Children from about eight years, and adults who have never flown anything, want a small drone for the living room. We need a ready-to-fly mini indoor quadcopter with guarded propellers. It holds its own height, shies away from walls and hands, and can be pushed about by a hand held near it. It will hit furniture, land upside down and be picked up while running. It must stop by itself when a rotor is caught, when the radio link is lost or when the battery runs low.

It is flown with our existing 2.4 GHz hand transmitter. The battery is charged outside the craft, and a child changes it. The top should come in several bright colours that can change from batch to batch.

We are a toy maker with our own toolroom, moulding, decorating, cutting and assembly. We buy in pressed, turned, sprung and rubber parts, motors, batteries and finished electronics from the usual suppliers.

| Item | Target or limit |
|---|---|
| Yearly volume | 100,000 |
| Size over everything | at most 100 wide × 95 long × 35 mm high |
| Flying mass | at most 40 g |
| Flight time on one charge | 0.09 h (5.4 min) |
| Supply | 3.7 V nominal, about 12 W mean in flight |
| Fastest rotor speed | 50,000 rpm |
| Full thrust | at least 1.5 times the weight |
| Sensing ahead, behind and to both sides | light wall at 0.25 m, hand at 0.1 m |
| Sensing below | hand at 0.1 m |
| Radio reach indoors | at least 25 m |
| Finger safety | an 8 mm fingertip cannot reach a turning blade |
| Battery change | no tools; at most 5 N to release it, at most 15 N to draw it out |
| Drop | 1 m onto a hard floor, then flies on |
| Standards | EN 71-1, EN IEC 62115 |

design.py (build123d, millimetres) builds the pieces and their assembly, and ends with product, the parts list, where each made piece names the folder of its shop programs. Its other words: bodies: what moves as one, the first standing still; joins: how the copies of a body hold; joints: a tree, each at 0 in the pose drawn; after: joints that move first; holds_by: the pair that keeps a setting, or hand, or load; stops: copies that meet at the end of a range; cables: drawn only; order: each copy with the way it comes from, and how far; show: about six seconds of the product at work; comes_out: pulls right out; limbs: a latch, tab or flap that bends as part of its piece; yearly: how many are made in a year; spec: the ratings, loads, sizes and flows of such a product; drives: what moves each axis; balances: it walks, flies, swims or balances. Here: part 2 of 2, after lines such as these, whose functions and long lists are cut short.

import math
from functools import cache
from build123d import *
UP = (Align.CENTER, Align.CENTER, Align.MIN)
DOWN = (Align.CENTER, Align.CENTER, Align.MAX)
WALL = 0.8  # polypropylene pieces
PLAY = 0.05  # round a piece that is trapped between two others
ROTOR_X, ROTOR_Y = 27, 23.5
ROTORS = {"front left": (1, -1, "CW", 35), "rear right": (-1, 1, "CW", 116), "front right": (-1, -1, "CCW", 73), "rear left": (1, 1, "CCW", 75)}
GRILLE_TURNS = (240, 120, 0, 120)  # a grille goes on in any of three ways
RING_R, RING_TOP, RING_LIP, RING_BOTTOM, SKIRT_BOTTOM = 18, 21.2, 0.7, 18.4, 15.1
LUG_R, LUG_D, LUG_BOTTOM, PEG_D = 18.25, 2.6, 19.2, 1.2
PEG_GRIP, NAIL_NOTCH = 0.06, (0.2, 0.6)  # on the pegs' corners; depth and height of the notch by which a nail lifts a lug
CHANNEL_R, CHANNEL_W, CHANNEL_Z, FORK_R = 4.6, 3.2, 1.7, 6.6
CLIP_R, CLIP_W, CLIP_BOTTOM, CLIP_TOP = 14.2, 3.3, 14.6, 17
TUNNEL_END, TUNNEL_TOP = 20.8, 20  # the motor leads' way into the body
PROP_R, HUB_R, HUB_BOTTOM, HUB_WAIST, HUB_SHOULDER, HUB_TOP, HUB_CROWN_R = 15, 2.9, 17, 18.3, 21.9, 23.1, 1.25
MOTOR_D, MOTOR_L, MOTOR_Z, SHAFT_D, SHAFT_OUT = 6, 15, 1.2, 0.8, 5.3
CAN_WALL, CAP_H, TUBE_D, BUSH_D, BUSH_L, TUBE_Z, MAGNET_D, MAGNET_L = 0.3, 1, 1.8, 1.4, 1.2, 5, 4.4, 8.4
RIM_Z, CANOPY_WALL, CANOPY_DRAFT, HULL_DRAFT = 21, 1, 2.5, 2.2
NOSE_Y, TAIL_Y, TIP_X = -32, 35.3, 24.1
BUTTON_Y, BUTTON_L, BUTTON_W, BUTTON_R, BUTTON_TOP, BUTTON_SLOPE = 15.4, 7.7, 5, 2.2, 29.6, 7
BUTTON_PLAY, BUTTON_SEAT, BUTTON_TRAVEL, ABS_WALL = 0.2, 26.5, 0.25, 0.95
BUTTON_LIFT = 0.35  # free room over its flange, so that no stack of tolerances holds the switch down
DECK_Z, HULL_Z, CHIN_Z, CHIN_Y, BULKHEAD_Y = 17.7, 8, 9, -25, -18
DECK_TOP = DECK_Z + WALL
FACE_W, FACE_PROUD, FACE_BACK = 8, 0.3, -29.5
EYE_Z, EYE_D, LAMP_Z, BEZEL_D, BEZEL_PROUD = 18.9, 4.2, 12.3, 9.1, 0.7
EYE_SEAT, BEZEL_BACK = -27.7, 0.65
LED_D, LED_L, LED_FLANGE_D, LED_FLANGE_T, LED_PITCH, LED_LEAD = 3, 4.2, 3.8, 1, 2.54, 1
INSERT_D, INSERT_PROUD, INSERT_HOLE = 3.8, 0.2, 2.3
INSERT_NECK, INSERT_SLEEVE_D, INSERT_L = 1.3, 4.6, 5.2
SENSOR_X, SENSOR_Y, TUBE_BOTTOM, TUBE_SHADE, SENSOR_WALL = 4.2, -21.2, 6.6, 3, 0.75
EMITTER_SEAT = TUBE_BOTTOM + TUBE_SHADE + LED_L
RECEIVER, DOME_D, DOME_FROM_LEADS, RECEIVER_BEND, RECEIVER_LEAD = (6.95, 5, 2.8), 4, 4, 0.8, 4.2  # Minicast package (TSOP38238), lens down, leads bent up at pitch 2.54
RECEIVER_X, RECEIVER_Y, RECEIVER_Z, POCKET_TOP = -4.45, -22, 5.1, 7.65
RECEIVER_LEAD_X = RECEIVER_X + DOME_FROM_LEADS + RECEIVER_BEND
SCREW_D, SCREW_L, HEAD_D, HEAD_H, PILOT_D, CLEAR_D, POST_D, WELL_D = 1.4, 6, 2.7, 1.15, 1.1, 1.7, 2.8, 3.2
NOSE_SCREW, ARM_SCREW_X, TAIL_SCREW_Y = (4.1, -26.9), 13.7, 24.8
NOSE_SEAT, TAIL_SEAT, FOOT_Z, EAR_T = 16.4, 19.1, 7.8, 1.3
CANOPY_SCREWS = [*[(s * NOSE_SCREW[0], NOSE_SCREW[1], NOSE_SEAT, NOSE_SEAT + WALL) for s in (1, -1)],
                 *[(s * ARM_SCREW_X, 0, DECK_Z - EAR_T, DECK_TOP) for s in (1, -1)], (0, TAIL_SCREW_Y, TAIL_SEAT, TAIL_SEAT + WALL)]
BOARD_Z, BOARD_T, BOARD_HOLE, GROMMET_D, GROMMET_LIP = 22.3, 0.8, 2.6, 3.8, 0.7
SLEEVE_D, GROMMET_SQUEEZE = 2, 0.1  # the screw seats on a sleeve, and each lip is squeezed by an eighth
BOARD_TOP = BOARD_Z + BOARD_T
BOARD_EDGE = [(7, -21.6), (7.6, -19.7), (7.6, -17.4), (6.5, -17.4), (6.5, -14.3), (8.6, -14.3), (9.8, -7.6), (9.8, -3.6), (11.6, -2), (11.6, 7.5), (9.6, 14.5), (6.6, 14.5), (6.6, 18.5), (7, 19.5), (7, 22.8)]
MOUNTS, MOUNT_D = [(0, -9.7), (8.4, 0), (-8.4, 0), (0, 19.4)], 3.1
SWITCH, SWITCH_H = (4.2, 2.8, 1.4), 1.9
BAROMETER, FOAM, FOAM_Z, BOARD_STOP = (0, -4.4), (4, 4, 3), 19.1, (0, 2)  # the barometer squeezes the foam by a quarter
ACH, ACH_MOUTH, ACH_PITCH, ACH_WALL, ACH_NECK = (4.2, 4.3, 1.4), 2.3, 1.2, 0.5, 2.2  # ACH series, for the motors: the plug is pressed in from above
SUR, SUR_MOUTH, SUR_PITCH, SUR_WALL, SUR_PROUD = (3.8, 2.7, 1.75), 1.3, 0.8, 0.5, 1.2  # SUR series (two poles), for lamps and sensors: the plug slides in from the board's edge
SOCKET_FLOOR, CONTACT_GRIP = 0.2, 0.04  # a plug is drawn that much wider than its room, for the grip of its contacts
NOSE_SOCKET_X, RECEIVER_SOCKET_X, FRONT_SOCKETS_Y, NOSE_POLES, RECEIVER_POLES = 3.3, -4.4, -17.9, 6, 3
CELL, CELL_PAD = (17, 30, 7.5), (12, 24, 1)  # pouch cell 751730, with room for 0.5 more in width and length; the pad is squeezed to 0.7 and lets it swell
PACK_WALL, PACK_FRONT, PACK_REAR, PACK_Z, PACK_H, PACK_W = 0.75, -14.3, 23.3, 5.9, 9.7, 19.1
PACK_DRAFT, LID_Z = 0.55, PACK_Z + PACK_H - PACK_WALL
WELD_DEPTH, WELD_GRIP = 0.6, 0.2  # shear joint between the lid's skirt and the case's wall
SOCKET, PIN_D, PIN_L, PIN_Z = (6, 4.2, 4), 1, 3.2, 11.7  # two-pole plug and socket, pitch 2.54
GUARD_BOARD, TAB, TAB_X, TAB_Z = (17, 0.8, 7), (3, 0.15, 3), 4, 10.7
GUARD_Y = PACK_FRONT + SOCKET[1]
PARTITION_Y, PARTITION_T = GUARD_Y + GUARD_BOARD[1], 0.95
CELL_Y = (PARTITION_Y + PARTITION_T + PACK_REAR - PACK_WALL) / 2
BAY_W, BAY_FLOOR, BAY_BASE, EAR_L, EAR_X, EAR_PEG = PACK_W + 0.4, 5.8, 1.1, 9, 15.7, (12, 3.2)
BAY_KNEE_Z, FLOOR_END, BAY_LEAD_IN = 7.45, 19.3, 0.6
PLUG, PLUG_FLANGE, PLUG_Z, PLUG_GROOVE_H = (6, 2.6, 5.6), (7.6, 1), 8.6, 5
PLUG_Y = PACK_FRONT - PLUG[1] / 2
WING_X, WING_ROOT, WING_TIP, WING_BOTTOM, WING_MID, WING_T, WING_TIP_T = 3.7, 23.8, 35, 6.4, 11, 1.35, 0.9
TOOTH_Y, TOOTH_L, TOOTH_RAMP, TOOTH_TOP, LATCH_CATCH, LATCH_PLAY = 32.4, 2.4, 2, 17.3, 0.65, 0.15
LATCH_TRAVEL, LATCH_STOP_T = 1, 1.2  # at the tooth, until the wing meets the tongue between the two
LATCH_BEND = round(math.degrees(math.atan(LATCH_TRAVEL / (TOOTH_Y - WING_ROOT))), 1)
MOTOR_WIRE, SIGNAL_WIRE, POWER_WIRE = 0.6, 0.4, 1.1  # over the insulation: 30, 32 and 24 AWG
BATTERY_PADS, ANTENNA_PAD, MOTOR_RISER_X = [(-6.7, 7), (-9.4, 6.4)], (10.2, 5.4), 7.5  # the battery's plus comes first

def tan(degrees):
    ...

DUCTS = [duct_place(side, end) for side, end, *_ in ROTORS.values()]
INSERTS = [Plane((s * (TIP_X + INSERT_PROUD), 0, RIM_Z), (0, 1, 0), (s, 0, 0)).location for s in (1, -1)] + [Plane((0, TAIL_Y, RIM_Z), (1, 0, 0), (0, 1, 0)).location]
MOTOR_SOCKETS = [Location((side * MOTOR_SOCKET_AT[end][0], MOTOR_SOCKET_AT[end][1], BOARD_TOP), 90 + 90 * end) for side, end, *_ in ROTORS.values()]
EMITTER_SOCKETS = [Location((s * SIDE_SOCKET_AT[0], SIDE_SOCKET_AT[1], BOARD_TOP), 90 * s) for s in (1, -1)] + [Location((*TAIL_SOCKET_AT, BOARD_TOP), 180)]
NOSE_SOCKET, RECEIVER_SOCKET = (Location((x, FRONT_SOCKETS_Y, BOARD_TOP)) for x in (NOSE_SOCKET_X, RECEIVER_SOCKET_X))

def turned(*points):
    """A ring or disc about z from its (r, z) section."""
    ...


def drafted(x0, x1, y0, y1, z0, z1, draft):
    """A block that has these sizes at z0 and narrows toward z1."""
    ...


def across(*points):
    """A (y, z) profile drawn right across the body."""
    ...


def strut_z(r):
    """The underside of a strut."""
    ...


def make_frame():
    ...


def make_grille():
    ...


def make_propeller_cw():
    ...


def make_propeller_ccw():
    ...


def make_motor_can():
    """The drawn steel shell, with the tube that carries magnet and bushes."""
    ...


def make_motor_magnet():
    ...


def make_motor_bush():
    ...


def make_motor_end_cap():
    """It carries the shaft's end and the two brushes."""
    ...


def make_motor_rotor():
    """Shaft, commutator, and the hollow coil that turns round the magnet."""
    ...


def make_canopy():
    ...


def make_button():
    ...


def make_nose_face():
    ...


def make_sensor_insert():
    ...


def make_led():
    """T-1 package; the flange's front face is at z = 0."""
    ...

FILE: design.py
def make_receiver():
    """The origin is in the middle of the lens's foot."""
    with BuildPart() as receiver:
        with Locations((DOME_FROM_LEADS - RECEIVER[0] / 2, 0)):
            Box(*RECEIVER, align=UP)
        Sphere(DOME_D / 2, arc_size2=0, align=DOWN)
        with Locations((DOME_FROM_LEADS + RECEIVER_BEND, 0, RECEIVER[2] / 2)), GridLocations(0, LED_PITCH, 1, 3):
            Box(RECEIVER_BEND + 0.1, 0.5, 0.4, align=(Align.MAX, Align.CENTER, Align.MIN))
            Box(0.4, 0.5, RECEIVER_LEAD - RECEIVER[2] / 2, align=UP)
    return receiver.part


# ---------------------------------------------------------------- Board

def make_main_board():
    with BuildPart() as board:
        with BuildSketch():
            Polygon(*BOARD_EDGE, *[(-x, y) for x, y in BOARD_EDGE[::-1]], align=None)
            with Locations(*MOUNTS):
                Circle(BOARD_HOLE / 2, mode=Mode.SUBTRACT)
        extrude(amount=BOARD_T)
    return board.part


def make_grommet():
    """Drawn free."""
    r, lip, neck, high = SLEEVE_D / 2, GROMMET_D / 2, BOARD_HOLE / 2, GROMMET_LIP + GROMMET_SQUEEZE
    with BuildPart() as grommet:
        add(turned((r, -high), (lip, -high), (lip, 0), (neck, 0), (neck, BOARD_T), (lip, BOARD_T), (lip, BOARD_T + high), (r, BOARD_T + high)))
    return grommet.part


def make_sleeve():
    with BuildPart() as sleeve:
        Cylinder(SLEEVE_D / 2, BOARD_T + 2 * GROMMET_LIP, align=UP)
        Hole(SCREW_D / 2 + 0.05)
    return sleeve.part


def make_switch_body():
    with BuildPart() as body:
        Box(*SWITCH, align=UP)
        with Locations((0, 0, SWITCH[2])):
            Cylinder(0.85, 0.5 + BUTTON_TRAVEL, align=DOWN, mode=Mode.SUBTRACT)
    return body.part


def make_switch_plunger():
    with BuildPart() as plunger:
        with Locations((0, 0, SWITCH_H)):
            Cylinder(0.8, SWITCH_H - SWITCH[2] + 0.5, align=DOWN)
    return plunger.part


def make_motor_plug(grip=CONTACT_GRIP):
    """Its shoulders lie behind the socket's mouth, so that it goes in one way only and a pull on the leads does not free it."""
    with BuildPart() as plug:
        with BuildSketch(Plane.XY.offset(SOCKET_FLOOR)), Locations((0, ACH[1] / 2 - ACH_MOUTH)):
            Rectangle(ACH[0] - 2 * ACH_WALL + grip, ACH[1] - 2 * ACH_WALL)
            Rectangle(ACH_NECK, ACH[1] / 2, align=(Align.CENTER, Align.MAX))
        extrude(amount=ACH[2] - SOCKET_FLOOR)
    return plug.part


def make_motor_socket():
    plug = make_motor_plug(0)
    with BuildPart() as socket:
        with Locations((0, ACH[1] / 2 - ACH_MOUTH)):
            Box(*ACH, align=UP)
        add(plug, mode=Mode.SUBTRACT)
    return socket.part


def make_signal_plug(poles=2, grip=CONTACT_GRIP):
    """A rib along its back keys it."""
    long, front = SUR[1] - SUR_WALL + SUR_PROUD, (Align.CENTER, Align.MIN, Align.MIN)
    with BuildPart() as plug:
        with Locations((0, -SUR_MOUTH - SUR_PROUD, SOCKET_FLOOR)):
            Box(SUR[0] + (poles - 2) * SUR_PITCH - 2 * SUR_WALL + grip, long, SUR[2] - 2 * SOCKET_FLOOR, align=front)
            Box(SUR_PITCH, long, SUR[2] - SOCKET_FLOOR, align=front)
    return plug.part


def make_signal_socket(poles=2):
    plug = make_signal_plug(poles, 0)
    with BuildPart() as socket:
        with Locations((0, SUR[1] / 2 - SUR_MOUTH)):
            Box(SUR[0] + (poles - 2) * SUR_PITCH, SUR[1], SUR[2], align=UP)
        add(plug, mode=Mode.SUBTRACT)
    return socket.part


def foam_pad(width, length, thickness):
    """Drawn free."""
    with BuildPart() as foam:
        with BuildSketch():
            RectangleRounded(width, length, 0.5)
        extrude(amount=thickness)
    return foam.part


def make_barometer_foam():
    return foam_pad(*FOAM)


def make_cell_pad():
    return foam_pad(*CELL_PAD)


def make_screw():
    with BuildPart() as screw:
        add(turned((0, -SCREW_L), (0.15, -SCREW_L), (SCREW_D / 2, 1.1 - SCREW_L), (SCREW_D / 2, 0), (HEAD_D / 2, 0), (HEAD_D / 2, 0.67), (0.95, HEAD_H), (0, HEAD_H)))
        with Locations((0, 0, HEAD_H)), PolarLocations(0, 2, 0, 180):
            Box(1.5, 0.35, 0.6, align=DOWN, mode=Mode.SUBTRACT)
    return screw.part


# ---------------------------------------------------------------- Battery and its bay

def bay_form(wall=0.0):
    """The belly cover's outer body, or with a wall the room inside it, which is open to the tail. Its front slopes up to the chin."""
    half, nose, end, floor = BAY_W / 2 + WALL - wall, 8.9 - wall, PACK_REAR + 2 * bool(wall), BAY_FLOOR - BAY_BASE * (1 - wall / WALL)
    front, knee = BULKHEAD_Y + 0.06 + 1.15 * wall, PACK_FRONT - 0.7 + wall / 3
    with BuildPart() as bay:
        with BuildSketch(Plane.XY.offset(floor)):
            Polygon((nose, front), (half, knee), (half, end), (-half, end), (-half, knee), (-nose, front), align=None)
        extrude(amount=DECK_Z - floor, taper=-0.6)
        add(across((front - 0.5, BAY_KNEE_Z + 0.35 + wall / 2), (front - 0.5, floor - 1), (knee + 1.2, floor - 1)), mode=Mode.SUBTRACT)
        if not wall:  # above the slope the front leans back, for the core that forms the sensors' seats
            add(across((front - 0.5, BAY_KNEE_Z - 0.5), (front - 0.035, BAY_KNEE_Z - 0.5), (front + 0.08, DECK_Z + 1), (front - 0.5, DECK_Z + 1)), mode=Mode.SUBTRACT)
    return bay.part


def bay_tail():
    """What is cut away from the bay's lower edge at the tail."""
    floor, reach = BAY_FLOOR - BAY_BASE, PACK_REAR - FLOOR_END
    return across((FLOOR_END - 0.03, floor - 1), (FLOOR_END, BAY_FLOOR + 0.8), (PACK_REAR + 1, BAY_FLOOR + 0.8 + reach), (PACK_REAR + 1.5, floor - 1))


def receiver_pocket(wall=0.0):
    """The room for the receiver and its leads, or with a wall the pocket round them."""
    end, play = RECEIVER_X + DOME_FROM_LEADS, 0.1 + wall
    with BuildPart() as pocket:
        with BuildSketch(Plane.XY.offset(RECEIVER_Z - wall)), Locations((0, RECEIVER_Y)):
            with Locations((end - RECEIVER[0] / 2, 0)):
                RectangleRounded(RECEIVER[0] + 2 * play, RECEIVER[1] + 2 * play, play)
            with Locations((end + RECEIVER_BEND / 2 + 0.1, 0)):
                RectangleRounded(RECEIVER_BEND + 0.4 + 2 * play, 2 * LED_PITCH + 0.5 + 2 * play, play)
        extrude(amount=POCKET_TOP - RECEIVER_Z + wall)
    return pocket.part


def make_belly_cover():
    floor = BAY_FLOOR - BAY_BASE
    with BuildPart() as belly:
        add(bay_form())
        chamfer(belly.faces().sort_by(Axis.Z)[0].edges().filter_by(Axis.Y), 0.4)
        with BuildSketch(Plane.XY.offset(DECK_Z)):  # ears under the side arms
            RectangleRounded(2 * EAR_X, EAR_L, 2)
        extrude(amount=-EAR_T)
        add(receiver_pocket(WALL))
        with BuildSketch(Plane.XY.offset(floor)), Locations((RECEIVER_X + DOME_FROM_LEADS - RECEIVER[0] / 2, RECEIVER_Y)), GridLocations(RECEIVER[0] - WALL, 0, 2, 1):  # two ribs from the sloping front carry the pocket
            Rectangle(WALL, PACK_FRONT - RECEIVER_Y, align=(Align.CENTER, Align.MIN))
        extrude(amount=POCKET_TOP - floor)
        add([receiver_pocket(), bay_form(WALL), bay_tail()], mode=Mode.SUBTRACT)
        with Locations((RECEIVER_X, RECEIVER_Y, RECEIVER_Z)):
            Cylinder(DOME_D / 2 + 0.1, WALL, align=DOWN, mode=Mode.SUBTRACT)
        with BuildPart(mode=Mode.SUBTRACT):  # the floor's end is a ramp of 30 degrees
            with BuildSketch(Plane.YZ):
                Polygon((FLOOR_END - BAY_LEAD_IN / tan(30), BAY_FLOOR), (FLOOR_END + 0.1, BAY_FLOOR), (FLOOR_END + 0.1, BAY_FLOOR - BAY_LEAD_IN - 0.1 * tan(30)), align=None)
            extrude(amount=BAY_W / 2, both=True)
        with Locations(*[(s * EAR_PEG[0], EAR_PEG[1], DECK_Z) for s in (1, -1)]):
            add(turned((0, 0), (PEG_D / 2, 0), (PEG_D / 2, WALL - 0.3), (PEG_D / 2 - 0.2, WALL), (0, WALL)))
        back, top = PLUG_Y - PLUG[1] / 2, PLUG_Z + PLUG_GROOVE_H
        for s in (1, -1):  # two grooved pillars grip the plug's flange from foot to head, and take the plugging force both ways
            add(drafted(s * (PLUG[0] / 2 + PLAY), s * (PLUG_FLANGE[0] / 2 + WALL + 0.1), BULKHEAD_Y + 0.3, back + PLUG_FLANGE[1] + WALL + 0.1, BAY_FLOOR, top, 0.55) & bay_form(WALL / 2))
        with Locations((0, back + PLUG_FLANGE[1] / 2, PLUG_Z)):
            Box(PLUG_FLANGE[0] - PEG_GRIP, PLUG_FLANGE[1] - PEG_GRIP, PLUG_GROOVE_H, align=UP, mode=Mode.SUBTRACT)
        add(drafted(-PLUG_FLANGE[0] / 2 + PEG_GRIP, PLUG_FLANGE[0] / 2 - PEG_GRIP, back + PEG_GRIP, back + PLUG_FLANGE[1] - PEG_GRIP, top - 0.5, top, -25), mode=Mode.SUBTRACT)
        with BuildSketch(Plane.XY.offset(floor)), Locations((0, -1)), GridLocations(0, 3.5, 1, 5):  # vents
            SlotOverall(11, 1.5)
        extrude(amount=BAY_BASE, mode=Mode.SUBTRACT)
        with Locations((0, 0, DECK_Z)), GridLocations(2 * ARM_SCREW_X, 0, 2, 1):
            Cylinder(CLEAR_D / 2, EAR_T, align=DOWN, mode=Mode.SUBTRACT)
    return belly.part


def pack_outline(inset=0.0, z=LID_Z):
    """The pack's drafted outline at a height."""
    lean = (LID_Z - z) * tan(PACK_DRAFT)
    with BuildSketch(Plane.XY.offset(z)) as outline, Locations((0, (PACK_FRONT + PACK_REAR) / 2)):
        RectangleRounded(PACK_W + 0.16 - 2 * (inset + lean), PACK_REAR - PACK_FRONT - 2 * (inset + lean), max(1.3 - inset - lean, 0.2))
    return outline.sketch


def pack_form(wall=0.0):
    with BuildPart() as pack:
        extrude(pack_outline(wall, PACK_Z + wall), amount=LID_Z - PACK_Z - wall, taper=-PACK_DRAFT)
    return pack.part


def socket_notch():
    return drafted(-SOCKET[0] / 2 - PLAY, SOCKET[0] / 2 + PLAY, PACK_FRONT - 1, PACK_FRONT + 1.5, PIN_Z - SOCKET[2] / 2, LID_Z + 1, -3)


def wing_inside(y):
    """The x of a wing's inner face. The wing tapers, so that it bends evenly."""
    return WING_X - WING_T + (WING_T - WING_TIP_T) * (y - WING_ROOT) / (WING_TIP - WING_ROOT)


def make_battery_case():
    floor, rib_top = PACK_Z + PACK_WALL, PACK_Z + PACK_WALL + GUARD_BOARD[2]
    with BuildPart(mode=Mode.PRIVATE) as wing:
        with BuildSketch(Plane.XY.offset(WING_MID)) as plan:  # with half of the root plate, and a flared tip for the fingers
            Polygon((-1, PACK_REAR - 0.4), (WING_X, PACK_REAR - 0.4), (WING_X, TOOTH_Y + 0.6), (WING_X + 0.7, WING_TIP - 0.5), (WING_X + 0.7, WING_TIP), (wing_inside(WING_TIP) + 0.5, WING_TIP), (wing_inside(TOOTH_Y + 1), TOOTH_Y + 1),
                    (wing_inside(WING_ROOT + 0.3), WING_ROOT + 0.3), (wing_inside(WING_ROOT) - 0.3, WING_ROOT), (-1, WING_ROOT), align=None)
        extrude(amount=TOOTH_TOP - WING_MID, taper=PACK_DRAFT)
        extrude(plan.sketch, amount=WING_BOTTOM - WING_MID, taper=PACK_DRAFT)
        add(across((PACK_REAR - 1, WING_BOTTOM), (WING_TIP - 1.5, WING_BOTTOM), (WING_TIP + 0.1, WING_BOTTOM + 1.6), (WING_TIP + 0.1, LID_Z - 1.6), (WING_TIP - 1.5, LID_Z), (TOOTH_Y + 0.02, LID_Z), (TOOTH_Y, TOOTH_TOP),
                   (TOOTH_Y - TOOTH_L, TOOTH_TOP), (TOOTH_Y - TOOTH_L - TOOTH_RAMP, LID_Z), (PACK_REAR - 1, LID_Z)), mode=Mode.INTERSECT)
        with BuildSketch(Plane.XY.offset(LID_Z)):  # the tooth's flank leans in as far as the wing bends, so that only its heel rides over the barb
            toe = TOOTH_Y - TOOTH_L - TOOTH_RAMP - 0.2
            Polygon((WING_X, TOOTH_Y), (WING_X - (TOOTH_Y - toe) * tan(LATCH_BEND), toe), (WING_X, toe), align=None)
        extrude(amount=TOOTH_TOP - LID_Z, mode=Mode.SUBTRACT)
        split(bisect_by=Plane.YZ)
        mirror(about=Plane.YZ)
    with BuildPart() as case:
        add(pack_form())
        chamfer(case.faces().sort_by(Axis.Z)[0].edges(), 0.4)
        add(wing.part)
        with BuildSketch(Plane.XY.offset(WING_MID)):  # the tongue on which the pinched wings stop
            stop = wing_inside(TOOTH_Y) - LATCH_TRAVEL
            Polygon((0, PACK_REAR), (stop - 0.4, PACK_REAR), (stop, TOOTH_Y - 1), (stop, TOOTH_Y), (stop - 0.4, WING_TIP), (0, WING_TIP), align=None)
            mirror(about=Plane.YZ)
        extrude(amount=LATCH_STOP_T / 2, both=True)
        add(pack_form(PACK_WALL), mode=Mode.SUBTRACT)
        # The protection board stands in a slot: a partition behind it takes the plugging force and stops the cell, two ribs ahead of it take the unplugging pull
        with BuildPart():
            add(drafted(-PACK_W / 2 + 0.3, PACK_W / 2 - 0.3, PARTITION_Y, PARTITION_Y + PARTITION_T, floor, rib_top, PACK_DRAFT))
            with GridLocations(2 * TAB_X, 0, 2, 1):
                add(drafted(-TAB[0] / 2 - 0.3, TAB[0] / 2 + 0.3, GUARD_Y, CELL_Y, TAB_Z - TAB[2] / 2 - 0.3, rib_top, -1), mode=Mode.SUBTRACT)
        for s in (1, -1):
            add(drafted(s * 5, s * 5.95, PACK_FRONT + 0.3, GUARD_Y - 0.1, floor, rib_top, PACK_DRAFT))
        add(socket_notch(), mode=Mode.SUBTRACT)
    return case.part


def make_battery_lid():
    """Drawn as moulded: its skirt's edge just enters the case's mouth, and its root is larger all round and melts into the wall under the horn."""
    with BuildPart() as lid:
        extrude(pack_outline(), amount=PACK_WALL)
        chamfer(lid.faces().sort_by(Axis.Z)[-1].edges(), 0.3)
        with BuildPart():  # the skirt
            extrude(pack_outline(PACK_WALL - WELD_GRIP), amount=-WELD_DEPTH, taper=PACK_DRAFT + math.degrees(math.atan(WELD_GRIP / WELD_DEPTH)))
            extrude(pack_outline(2 * PACK_WALL), amount=-WELD_DEPTH, mode=Mode.SUBTRACT)
        with Locations((0, PACK_FRONT + PACK_WALL / 2 + 0.05, LID_Z)):  # a tongue closes the notch over the socket
            Box(SOCKET[0], PACK_WALL, LID_Z - PIN_Z - SOCKET[2] / 2 - PLAY, align=DOWN)
    return lid.part


def make_cell():
    with BuildPart() as cell:
        Box(*CELL, align=UP)
        fillet(cell.edges(), 0.8)
    return cell.part


def make_protection_board():
    with BuildPart() as board:
        Box(*GUARD_BOARD, align=(Align.CENTER, Align.MIN, Align.MIN))
    return board.part


def make_cell_tab():
    """A nickel strip, folded once between the protection board and one pole of the cell."""
    width, t, fold = TAB
    gap = CELL_Y - CELL[1] / 2 - PARTITION_Y
    with BuildPart() as tab:
        with BuildSketch(Plane.YZ):
            Rectangle(gap, fold, align=(Align.MIN, Align.CENTER))
            fillet(vertices().group_by(Axis.Y)[-1], 2 * t)
            with Locations((t, -t)):
                Rectangle(gap - 2 * t, fold, align=(Align.MIN, Align.CENTER), mode=Mode.SUBTRACT)
        extrude(amount=width / 2, both=True)
    return tab.part


def make_battery_socket():
    with BuildPart() as socket:
        Box(*SOCKET, align=(Align.CENTER, Align.MIN, Align.CENTER))
        with BuildSketch(Plane.XZ), GridLocations(LED_PITCH, 0, 2, 1):
            Circle(PIN_D / 2)
        extrude(amount=-PIN_L, mode=Mode.SUBTRACT)
        chamfer(socket.faces().sort_by(Axis.Y)[0].edges().filter_by(GeomType.CIRCLE), 0.4)
    return socket.part


def make_battery_plug():
    with BuildPart() as plug:
        Box(*PLUG, align=UP)
        with Locations((0, (PLUG_FLANGE[1] - PLUG[1]) / 2)):
            Box(*PLUG_FLANGE, PLUG[2], align=UP)
        with BuildSketch(Plane.XZ), Locations((0, PIN_Z - PLUG_Z)), GridLocations(LED_PITCH, 0, 2, 1):
            Circle(PIN_D / 2)
        extrude(amount=-(PACK_FRONT + PIN_L - 0.4 - PLUG_Y))
        chamfer(plug.edges().group_by(Axis.Y)[-1], 0.25)
        with Locations((0, 0, PLUG[2])), GridLocations(LED_PITCH, 0, 2, 1):  # solder cups
            Cylinder(0.6, 1, align=UP)
    return plug.part


# ---------------------------------------------------------------- Leads

def lead(d, colour, *corners):
    """A wire through these corners, each rounded to a little over three diameters."""
    points = [Vector(c) for c in corners]
    ways = [(b - a).normalized() for a, b in zip(points, points[1:])]
    stops = [(points[0], ways[0])]
    for corner, before, after in zip(points[1:], ways, ways[1:]):
        reach = 3.1 * d * tan(before.get_angle(after) / 2)
        stops += [(corner - before * reach, before), (corner + after * reach, after)]
    stops.append((points[-1], ways[-1]))
    return {"d": d, "finish": f"{colour} plastic", "through": [["frame", [round(v, 3) for v in at], [round(v, 3) for v in way]] for at, way in stops]}


def motor_pole(place, k):
    """Where a lead leaves a motor's plug; pole 0 is plus."""
    return (place * Pos((k - 0.5) * ACH_PITCH, -ACH_MOUTH, (SOCKET_FLOOR + ACH[2]) / 2)).position


def signal_pole(place, k, poles=2, ahead=0.0):
    """Where a lead leaves a signal plug, or a point that far ahead of it."""
    return (place * Pos((k - (poles - 1) / 2) * SUR_PITCH, -SUR_MOUTH - SUR_PROUD - ahead, SUR[2] / 2)).position

def motor_leads():
    """From the end cap up the pod's groove, under the inner strut, through the clip and the ring's wall, and up past the board's edge to the plug."""
    rise, gap, leads = CHANNEL_R - WALL - MOTOR_WIRE / 2 - 0.05, MOTOR_WIRE / 2 + 0.02, []
    way = [(MOTOR_D / 2, MOTOR_Z + 0.35), (rise, MOTOR_Z + 1), (rise, strut_z(rise) - 0.5), (CLIP_R + 1.2, CLIP_BOTTOM - 0.5), (RING_R - 0.9, DECK_TOP + 0.6), (TUNNEL_END, DECK_TOP + 0.6)]
    for place, socket, (_, _, hand, _) in zip(DUCTS, MOTOR_SOCKETS, ROTORS.values()):
        for k, colour in enumerate(("red", "blue") if hand == "CW" else ("white", "black")):
            corners, pole = [(place * Pos(r, (1 - 2 * k) * gap, z)).position for r, z in way], motor_pole(socket, k)
            x = math.copysign(MOTOR_RISER_X, pole.X) + (pole.X - socket.position.X) / 2  # in the board's notch
            leads.append(lead(MOTOR_WIRE, colour, *corners, (x, corners[-1].Y, pole.Z), pole))
    return leads


def sensor_leads():
    """A lamp's or emitter's first pole is its cathode."""
    pin, behind, leads = LED_PITCH / 2, LED_FLANGE_T + LED_LEAD, []

    def to_plug(colour, corners, socket, k, poles, ahead):
        leads.append(lead(SIGNAL_WIRE, colour, *corners, signal_pole(socket, k, poles, ahead), signal_pole(socket, k, poles)))

    tip, tail = TIP_X + INSERT_PROUD - INSERT_L - behind, TAIL_Y - INSERT_L - behind
    for k, colour in enumerate(("black", "red")):
        s = 2 * k - 1
        for side, socket in zip((1, -1), EMITTER_SOCKETS):  # past the arm's post
            way = [(tip, pin, 0), (tip - 1.3, pin, 0), (tip - 1.3, -3, 2.6)] if s == side else [(tip, -pin, 0), (tip - 0.9, -pin, 0), (tip - 3.3, -4, 0.4)]
            to_plug(colour, [(side * x, y, RIM_Z + z) for x, y, z in way], socket, k, 2, 1.8)
        way = [(-pin, tail, 0), (-pin, tail - 1.3, 0), (2.6, tail - 1.3, 2.5)] if k else [(pin, tail, 0), (pin, tail - 0.9, 0), (4.4, tail - 2.3, 0.4)]
        to_plug(colour, [(x, y, RIM_Z + z) for x, y, z in way], EMITTER_SOCKETS[2], k, 2, 1.6)
        to_plug(colour, [(s * pin, y, EYE_Z) for y in (EYE_SEAT + behind, EYE_SEAT + behind + 1.4)], NOSE_SOCKET, k, NOSE_POLES, 4.4)
        to_plug(colour, [(s * pin, y, LAMP_Z) for y in (FACE_BACK + behind, FACE_BACK + behind + 3.6)], NOSE_SOCKET, 2 + k, NOSE_POLES, 3)
        to_plug(colour, [(SENSOR_X + s * pin, SENSOR_Y, EMITTER_SEAT + behind + z) for z in (0, 1)], NOSE_SOCKET, 4 + k, NOSE_POLES, 3)
    for k, colour in enumerate(("red", "black", "yellow")):  # from the nose back, the receiver's pins are 3 (supply), 2 (ground) and 1 (out)
        y, low = RECEIVER_Y + (k - 1) * LED_PITCH, signal_pole(RECEIVER_SOCKET, k, RECEIVER_POLES, 3.4 - k * 0.7)
        to_plug(colour, [(RECEIVER_LEAD_X, y, RECEIVER_Z + RECEIVER_LEAD + z) for z in (0, 1)] + [(low.X, (y + low.Y) / 2, DECK_Z - 2)], RECEIVER_SOCKET, k, RECEIVER_POLES, 3.4 - k * 0.7)
    return leads


def battery_leads():
    """The board's pigtail, 30 long: it lies loose on the deck, so that the plug can be pressed home before the board comes down, and the board still floats."""
    cup, low = PLUG_Z + PLUG[2] + 1, DECK_TOP + POWER_WIRE / 2 + 0.1
    return [lead(POWER_WIRE, colour, (s * LED_PITCH / 2, PLUG_Y, cup), (s * LED_PITCH / 2, PLUG_Y, low), (lane, MOUNTS[0][1] - 0.5, low), (lane, 1, low), (x + 0.4, y - 0.8, low), (x, y, BOARD_Z))
            for s, colour, lane, (x, y) in zip((1, -1), ("red", "black"), (-3.4, -4.9), BATTERY_PADS)]


def antenna():
    """A quarter wave at 2.4 GHz, 31 long, laid forward under the canopy."""
    x, y = ANTENNA_PAD
    return lead(SIGNAL_WIRE, "white", (x, y, BOARD_TOP), (x, y, BOARD_TOP + 2.6), (5, -4, BOARD_TOP + 3.3), (3.5, -22.5, BOARD_TOP + 3))


if __name__ == "__main__":
    motors = lambda hand: [place * Pos(0, 0, MOTOR_Z) for place, (_, _, own, _) in zip(DUCTS, ROTORS.values()) if own == hand]
    spun = lambda hand: [Location((side * ROTOR_X, end * ROTOR_Y, 0), angle) for side, end, own, angle in ROTORS.values() if own == hand]
    forward = Rot(90, 0, 0)
    grille, cw, ccw, insert, led = make_grille(), make_propeller_cw(), make_propeller_ccw(), make_sensor_insert(), make_led()
    screw, grommet, sleeve = make_screw(), make_grommet(), make_sleeve()
    can, magnet, bush, end_cap, rotor, tab = make_motor_can(), make_motor_magnet(), make_motor_bush(), make_motor_end_cap(), make_motor_rotor(), make_cell_tab()
    motor_socket, motor_plug, emitter_socket, emitter_plug = make_motor_socket(), make_motor_plug(), make_signal_socket(), make_signal_plug()
    assembly = Compound(children=[
        Location() * make_frame(),  # Frame-1
        Location() * make_canopy(),  # Canopy-1
        *[place * Rot(0, 0, turn) * grille for place, turn in zip(DUCTS, GRILLE_TURNS)],  # Grille
        *[place * cw for place in spun("CW")],  # Propeller CW
        *[place * ccw for place in spun("CCW")],  # Propeller CCW
        *[place * can for place in motors("CW")],  # Motor can
        *[place * Pos(0, 0, TUBE_Z) * magnet for place in motors("CW")],  # Motor magnet
        *[place * Pos(0, 0, z) * bush for place in motors("CW") for z in (TUBE_Z, MOTOR_L + 0.4 - BUSH_L)],  # Motor bush
        *[place * end_cap for place in motors("CW")],  # Motor end cap
        *[place * rotor for place in motors("CW")],  # Motor rotor
        *[place * can for place in motors("CCW")],  # Motor can CCW
        *[place * Pos(0, 0, TUBE_Z) * magnet for place in motors("CCW")],  # Motor magnet CCW
        *[place * Pos(0, 0, z) * bush for place in motors("CCW") for z in (TUBE_Z, MOTOR_L + 0.4 - BUSH_L)],  # Motor bush CCW
        *[place * end_cap for place in motors("CCW")],  # Motor end cap CCW
        *[place * rotor for place in motors("CCW")],  # Motor rotor CCW
        Pos(0, BUTTON_Y) * make_button(),  # Button-1
        Location() * make_nose_face(),  # Nose face-1
        Pos(0, FACE_BACK, LAMP_Z) * forward * led,  # Headlamp-1
        *[place * insert for place in INSERTS],  # Sensor insert
        *[place * Pos(0, 0, -INSERT_L) * led for place in INSERTS],  # Infrared emitter
        Pos(0, EYE_SEAT, EYE_Z) * forward * led,  # Infrared emitter-4
        Pos(SENSOR_X, SENSOR_Y, EMITTER_SEAT) * Rot(180, 0, 0) * led,  # Infrared emitter-5
        Pos(RECEIVER_X, RECEIVER_Y, RECEIVER_Z) * make_receiver(),  # Infrared receiver-1
        Pos(0, 0, BOARD_Z) * make_main_board(),  # Main board-1
        *[Pos(x, y, BOARD_Z) * grommet for x, y in MOUNTS],  # Grommet
        *[Pos(x, y, BOARD_Z - GROMMET_LIP) * sleeve for x, y in MOUNTS],  # Sleeve
        Pos(0, BUTTON_Y, BOARD_TOP) * make_switch_body(),  # Switch body-1
        Pos(0, BUTTON_Y, BOARD_TOP) * make_switch_plunger(),  # Switch plunger-1
        *[place * motor_socket for place in MOTOR_SOCKETS],  # Motor socket
        *[place * motor_plug for place in MOTOR_SOCKETS],  # Motor plug
        *[place * emitter_socket for place in EMITTER_SOCKETS],  # Emitter socket
        *[place * emitter_plug for place in EMITTER_SOCKETS],  # Emitter plug
        NOSE_SOCKET * make_signal_socket(NOSE_POLES),  # Nose socket-1
        NOSE_SOCKET * make_signal_plug(NOSE_POLES),  # Nose plug-1
        RECEIVER_SOCKET * make_signal_socket(RECEIVER_POLES),  # Receiver socket-1
        RECEIVER_SOCKET * make_signal_plug(RECEIVER_POLES),  # Receiver plug-1
        Pos(*BAROMETER, FOAM_Z) * make_barometer_foam(),  # Barometer foam-1
        *[Pos(x, y, BOARD_TOP + GROMMET_LIP) * screw for x, y in MOUNTS],  # Screw
        *[Pos(x, y, seat) * Rot(180, 0, 0) * screw for x, y, seat, _ in CANOPY_SCREWS],  # Screw
        Location() * make_belly_cover(),  # Belly cover-1
        Pos(0, PLUG_Y, PLUG_Z) * make_battery_plug(),  # Battery plug-1
        Location() * make_battery_case(),  # Battery case-1
        Location() * make_battery_lid(),  # Battery lid-1
        Pos(0, CELL_Y, PACK_Z + PACK_WALL) * make_cell(),  # Cell-1
        Pos(0, CELL_Y, PACK_Z + PACK_WALL + CELL[2]) * make_cell_pad(),  # Cell pad-1
        Pos(0, GUARD_Y, PACK_Z + PACK_WALL) * make_protection_board(),  # Protection board-1
        *[Pos(s * TAB_X, PARTITION_Y, TAB_Z) * tab for s in (1, -1)],  # Cell tab
        Pos(0, PACK_FRONT, PIN_Z) * make_battery_socket(),  # Battery socket-1
    ])

BLACK = "#1d1d20 plastic"
# Two part numbers: with plus on the plug's first pole, one turns clockwise seen from its shaft, and the other, marked CCW, anticlockwise
MOTORS = {"": "brushed coreless motor 6 x 15 CW, red and blue leads, 3.7 V 1.4 A, 50000 rpm, shaft 0.8", " CCW": "brushed coreless motor 6 x 15 CCW, white and black leads, 3.7 V 1.4 A, 50000 rpm, shaft 0.8"}
MOTOR_PARTS = {"can": ("steel", "nickel", 0.65), "magnet": ("neodymium", "nickel", 0.75), "bush": ("sintered bronze", "bronze", 0.01), "end cap": ("PA6", "#c9c66a plastic", 0.1), "rotor": ("steel", "copper", 0.35)}
DRIVES = [("", 1), ("", 2), (" CCW", 1), (" CCW", 2)]  # mark and copy of each rotor's motor
CONNECTORS = {"Motor": ("ACH 2 poles, pitch 1.2, 2.5 A", 4, 0.03), "Emitter": ("SUR 2 poles, pitch 0.8, 0.5 A", 3, 0.02), "Nose": ("SUR 6 poles, pitch 0.8, 0.5 A", 1, 0.04), "Receiver": ("SUR 3 poles, pitch 0.8, 0.5 A", 1, 0.02)}
PAIRS = [(f"{name} plug-{k}", f"{name} socket-{k}") for name, (_, count, _) in CONNECTORS.items() for k in range(1, count + 1)]
TACT = "tactile switch KMR221, 4.2 x 2.8 x 1.9, 2 N"
FOUR, ABOVE, BELOW, AHEAD, BEHIND, SPIN = (1, 2, 3, 4), [0, 0, 1], [0, 0, -1], [0, -1, 0], [0, 1, 0], {"CW": -1, "CCW": 1}
PROPELLERS = ["Propeller CW-1", "Propeller CW-2", "Propeller CCW-1", "Propeller CCW-2"]

product = {
    "name": "Mini indoor toy quadcopter drone",
    "yearly": 100000,
    "pieces": {
        "Frame": {"folder": "frame", "material": "PP", "finish": BLACK},
        "Canopy": {"folder": "canopy", "material": "ABS", "finish": "#b3141c paint"},
        "Grille": {"folder": "grille", "material": "PP", "finish": BLACK},
        "Propeller CW": {"folder": "propeller_cw", "material": "PP", "finish": BLACK},
        "Propeller CCW": {"folder": "propeller_ccw", "material": "PP", "finish": BLACK},
        "Button": {"folder": "button", "material": "ABS", "finish": BLACK},
        "Nose face": {"folder": "nose_face", "material": "ABS", "finish": BLACK},
        "Sensor insert": {"folder": "sensor_insert", "material": "PP", "finish": BLACK},
        "Belly cover": {"folder": "belly_cover", "material": "PP", "finish": BLACK},
        "Battery case": {"folder": "battery_case", "material": "PP", "finish": BLACK},
        "Battery lid": {"folder": "battery_lid", "material": "PP", "finish": BLACK},
        "Barometer foam": {"folder": "barometer_foam", "material": "foam", "finish": "dark grey foam"},
        "Cell pad": {"folder": "cell_pad", "material": "foam", "finish": "dark grey foam"},
        "Main board": {"folder": "main_board", "material": "FR4", "finish": "green plastic"},
        **{f"Motor {part}{mark}": {"bought": motor, "material": material, "finish": finish, "grams": grams} for mark, motor in MOTORS.items() for part, (material, finish, grams) in MOTOR_PARTS.items()},
        **{f"{name} {half}": {"bought": f"keyed wire-to-board {half} {kind}", "material": "PA6", "finish": "white plastic", "grams": grams} for name, (kind, _, grams) in CONNECTORS.items() for half in ("socket", "plug")},
        "Headlamp": {"bought": "white LED, round T-1, 3 V 20 mA, leads cropped", "material": "epoxy", "finish": "clear", "grams": 0.08},
        "Infrared emitter": {"bought": "infrared LED 940 nm, round T-1, 1.35 V 100 mA, base lacquered black, leads cropped", "material": "epoxy", "finish": "#3a3f4a plastic", "grams": 0.08},
        "Infrared receiver": {"bought": "infrared receiver sensor TSOP38238, 38 kHz, 3 V, leads bent and cropped", "material": "epoxy", "finish": "black plastic", "grams": 0.2},
        "Grommet": {"bought": "silicone damping grommet 2 x 2.6 x 3.8", "material": "silicone", "finish": "#d8d8d0 rubber", "grams": 0.02},
        "Sleeve": {"bought": "brass spacer sleeve 1.5 x 2 x 2.2", "material": "brass", "finish": "brass", "grams": 0.03},
        "Switch body": {"bought": TACT, "material": "PA6", "finish": "nickel", "grams": 0.04},
        "Switch plunger": {"bought": TACT, "material": "PA6", "finish": "black plastic", "grams": 0.01},
        "Screw": {"bought": "TAPPING 1.4x6"},
        "Battery plug": {"bought": "two-pole battery plug with flange, solid 1 mm banana pins, pitch 2.54, 9 A (15 A for 10 s)", "material": "PA6", "finish": "white plastic", "grams": 0.3},
        "Battery socket": {"bought": "two-pole battery socket for 1 mm banana pins, pitch 2.54, 9 A (15 A for 10 s)", "material": "PA6", "finish": "white plastic", "grams": 0.25},
        "Cell": {"bought": "lithium polymer cell 751730, 3.7 V 0.3 Ah 1.11 Wh 30C (60C burst)", "material": "aluminium laminate", "finish": "aluminium", "grams": 7.5},
        "Cell tab": {"bought": "nickel contact strip 3 x 0.15", "material": "nickel", "finish": "nickel", "grams": 0.02},
        "Protection board": {"bought": "1S protection circuit module with sense resistor, 10 A, trips at 7.6 to 8.8 A, taped", "material": "FR4", "finish": "#c98a1a plastic", "grams": 0.3},
    },
    "bodies": {
        "frame": ["Frame-1"],
        **{f"{name} rotor": [f"Motor rotor{mark}-{k}", propeller] for name, (mark, k), propeller in zip(ROTORS, DRIVES, PROPELLERS)},
        "button": ["Button-1", "Switch plunger-1"],  # the button only rests on the plunger, which stays behind in its free lift
        "battery": ["Battery case-1", "Battery lid-1", "Cell-1", "Cell pad-1", "Cell tab-1", "Cell tab-2", "Protection board-1", "Battery socket-1"],
    },
    "joins": [
        *[[f"Motor can{mark}-{k}", "Frame-1", "press"] for mark, k in DRIVES],
        *[[propeller, f"Motor rotor{mark}-{k}", "press"] for (mark, k), propeller in zip(DRIVES, PROPELLERS)],
        *[[f"Grille-{k}", "Frame-1", "press"] for k in FOUR],
        ["Infrared emitter-4", "Nose face-1", "glue"],
        ["Headlamp-1", "Nose face-1", "glue"],
        ["Infrared emitter-5", "Frame-1", "press"],
        ["Battery plug-1", "Belly cover-1", "press"],
        *[join for plug, socket in PAIRS for join in ([socket, "Main board-1", "solder"], [plug, socket, "press"])],  # the contacts' springs grip the plug
        ["Barometer foam-1", "Frame-1", "press"],  # squeezed into its fence
        ["Switch body-1", "Main board-1", "solder"],
        ["Cell pad-1", "Cell-1", "glue"],  # self-adhesive
        *[[f"Cell tab-{k}", other, how] for k in (1, 2) for other, how in (("Cell-1", "weld"), ("Protection board-1", "solder"))],
        ["Battery socket-1", "Protection board-1", "solder"],
        ["Battery lid-1", "Battery case-1", "weld"],  # ultrasonic
    ],
    "joints": [
        *[{"name": name, "type": "hinge", "on": "frame", "moves": f"{name} rotor", "at": [side * ROTOR_X, end * ROTOR_Y, HUB_BOTTOM], "axis": [0, 0, 1]} for name, (side, end, *_) in ROTORS.items()],
        {"name": "button", "type": "slide", "on": "frame", "moves": "button", "at": [0, BUTTON_Y, BUTTON_SEAT], "axis": [0, 0, -1], "range": [-BUTTON_LIFT, BUTTON_TRAVEL], "holds_by": ["Switch body-1", "Switch plunger-1"]},
        {"name": "battery", "type": "slide", "on": "frame", "moves": "battery", "at": [0, 0, PIN_Z], "axis": [0, 1, 0], "range": [0, PACK_REAR - PACK_FRONT + 5], "comes_out": True,
         "after": {"left latch": LATCH_BEND, "right latch": LATCH_BEND}, "holds_by": ["Frame-1", "Battery case-1"]},
    ],
    "limbs": [{"name": name, "of": "Battery case-1", "box": [[min(s * (WING_X - WING_T - 0.1), s * (WING_X + 1)), WING_ROOT + 0.3, PACK_Z], [max(s * (WING_X - WING_T - 0.1), s * (WING_X + 1)), WING_TIP + 1, DECK_Z]],
               "at": [s * (WING_X - WING_T / 2), WING_ROOT, WING_MID], "axis": [0, 0, s], "range": [0, LATCH_BEND]} for name, s in (("left latch", 1), ("right latch", -1))],
    "stops": [{"joint": "button", "at": -BUTTON_LIFT, "between": ["Button-1", "Canopy-1"]}, {"joint": "button", "at": BUTTON_TRAVEL, "between": ["Switch plunger-1", "Switch body-1"]}],
    # At 34.1 g each rotor hovers at about 35,000 rpm, 0.37 mN m and 0.85 A; at full throttle it turns 46,000 rpm on 1.4 A and lifts 14 g; the peak of 0.9 mN m takes 2.1 A
    "drives": [{"joint": name, "by": [f"Motor can{mark}-{k}", f"Motor rotor{mark}-{k}"], "rated": 0.00035, "peak": 0.0009, "speed": 300000, "brake": False} for name, (mark, k) in zip(ROTORS, DRIVES)],
    "balances": True,
    # Rails: VBAT, 3.7 V from the cell (9 A, 18 A in bursts) through its protection (10 A, trips at 7.6 to 8.8), socket and plug (9 A, 15 in bursts) and two 24 AWG leads:
    #        3.5 A in hover at 34.1 g, 6.5 A at full throttle on a fresh cell, 7.5 A at most with all four motors at their limit;
    #        +3V0, 3.0 V from the board's regulator, 60 mA, for controller, inertial sensor, barometer, radio and receiver.
    # Motors: each between VBAT and its own MOSFET (5.7 A) with a flyback diode, on two 30 AWG leads and a 2.5 A plug (J2 to J5). No brakes, no encoders.
    #         The controller reads a 25 milliohm shunt under each MOSFET in every pulse, shortens the pulses above 1.75 A,
    #         and stops all four when one stays at that limit for 0.3 s, or draws twice what its throttle should: a jammed rotor.
    # Emitters, pulsed in turn, each on two 32 AWG leads: the two tips (J6, J7), tail (J8) and nose (J9) from VBAT through a transistor and a resistor to ground, 75 mA;
    #           the chin (J9) from a controller output through a resistor to ground, 12 mA.
    # Headlamp (J9): from VBAT through a resistor into a 5 V tolerant controller output, 13 mA, two 32 AWG leads.
    # Receiver (J10): +3V0, ground and a controller input, three 32 AWG leads. Antenna: one wire on the radio's matching network.
    # Stop: the button toggles a latch on VBAT that enables the regulator. Off, +3V0 and the cell's divider are dead whatever the firmware does, the gates' pull-downs
    #       stop the motors, and the pack gives under 10 microamps. The controller can drop the latch too, when idle or on a low cell. Pulling the pack cuts every rail.
    "cables": [*motor_leads(), *sensor_leads(), *battery_leads(), antenna()],
    "order": [
        {"put": ["Frame-1"]},
        # Each motor's plug goes first, down the bore and out of the pod's window; then its leads are laid into the clip from below, and the plug goes up through the deck
        *[{"put": [f"Motor {part}{mark}-{k}" for part in ("can", "magnet", "end cap", "rotor")] + [f"Motor bush{mark}-{2 * k - 1}", f"Motor bush{mark}-{2 * k}"], "from": ABOVE, "travel": 25} for mark, k in DRIVES],
        {"put": ["Barometer foam-1", "Infrared emitter-5"], "from": ABOVE, "travel": 20},
        {"group": "nose", "steps": [{"put": ["Nose face-1"]}, {"put": ["Headlamp-1", "Infrared emitter-4"], "from": BEHIND, "travel": 10}]},
        {"put": ["@nose"], "from": ABOVE, "travel": 20},
        *[step for k, way in enumerate(([-1, 0, 0], [1, 0, 0], AHEAD), 1) for step in (
            {"group": f"sensor {k}", "steps": [{"put": [f"Sensor insert-{k}"]}, {"put": [f"Infrared emitter-{k}"], "from": way, "travel": 8}]},
            {"put": [f"@sensor {k}"], "from": ABOVE, "travel": 10})],
        {"group": "belly", "steps": [{"put": ["Belly cover-1"]}, {"put": ["Infrared receiver-1"], "from": ABOVE, "travel": 15}]},
        {"put": ["@belly"], "from": BELOW, "travel": 25},  # a nest holds it on its pegs until the canopy's screws are in
        # The board comes with its sockets, antenna and battery pigtail soldered on. All other leads hang out over the rim until it is screwed down
        {"put": ["Battery plug-1"], "from": ABOVE, "travel": 20},
        {"group": "board", "steps": [{"put": ["Main board-1"]}, {"put": ["Switch body-1", "Switch plunger-1"], "from": ABOVE, "travel": 5},
                                     {"put": [socket for _, socket in PAIRS], "from": ABOVE, "travel": 5},
                                     *[{"put": [f"{name}-{k}" for k in FOUR], "from": ABOVE, "travel": 5} for name in ("Grommet", "Sleeve")]]},
        {"put": ["@board"], "from": ABOVE, "travel": 15},
        {"put": [f"Screw-{k}" for k in FOUR], "from": ABOVE, "travel": 10},
        {"put": [f"Motor plug-{k}" for k in FOUR], "from": ABOVE, "travel": 5},
        *[{"put": plugs, "from": way, "travel": 3} for plugs, way in ((["Emitter plug-1"], [1, 0, 0]), (["Emitter plug-2"], [-1, 0, 0]), (["Emitter plug-3"], BEHIND), (["Nose plug-1", "Receiver plug-1"], AHEAD))],
        {"put": ["Button-1"], "from": ABOVE, "travel": 10},
        {"put": ["Canopy-1"], "from": ABOVE, "travel": 25},
        {"put": [f"Screw-{k}" for k in range(5, 10)], "from": BELOW, "travel": 25},
        {"put": PROPELLERS, "from": ABOVE, "travel": 15},
        {"put": [f"Grille-{k}" for k in FOUR], "from": ABOVE, "travel": 15},
        {"group": "cell", "steps": [{"put": ["Cell-1"]}, *[{"put": put, "from": AHEAD, "travel": 8} for put in (["Cell tab-1", "Cell tab-2"], ["Protection board-1"], ["Battery socket-1"])]]},
        {"group": "pack", "steps": [{"put": ["Battery case-1"]}, *[{"put": [copy], "from": ABOVE, "travel": 15} for copy in ("@cell", "Cell pad-1", "Battery lid-1")]]},
        {"put": ["@pack"], "from": BEHIND, "travel": 55},
    ],
    "show": [
        {"move": {"button": BUTTON_TRAVEL}, "seconds": 0.4},
        {"move": {"button": 0}, "light": True, "seconds": 0.4},
        {"move": {name: 360 * SPIN[hand] for name, (_, _, hand, _) in ROTORS.items()}, "seconds": 1.5},
        {"move": {name: 3960 * SPIN[hand] for name, (_, _, hand, _) in ROTORS.items()}, "seconds": 4, "steady": True},
    ],
    "spec": {"size": [90, 83, 29], "grams": 34, "volts": 3.7, "watts": 12, "run_hours": 0.09, "use": "toy, indoor", "rpm": 50000},
}
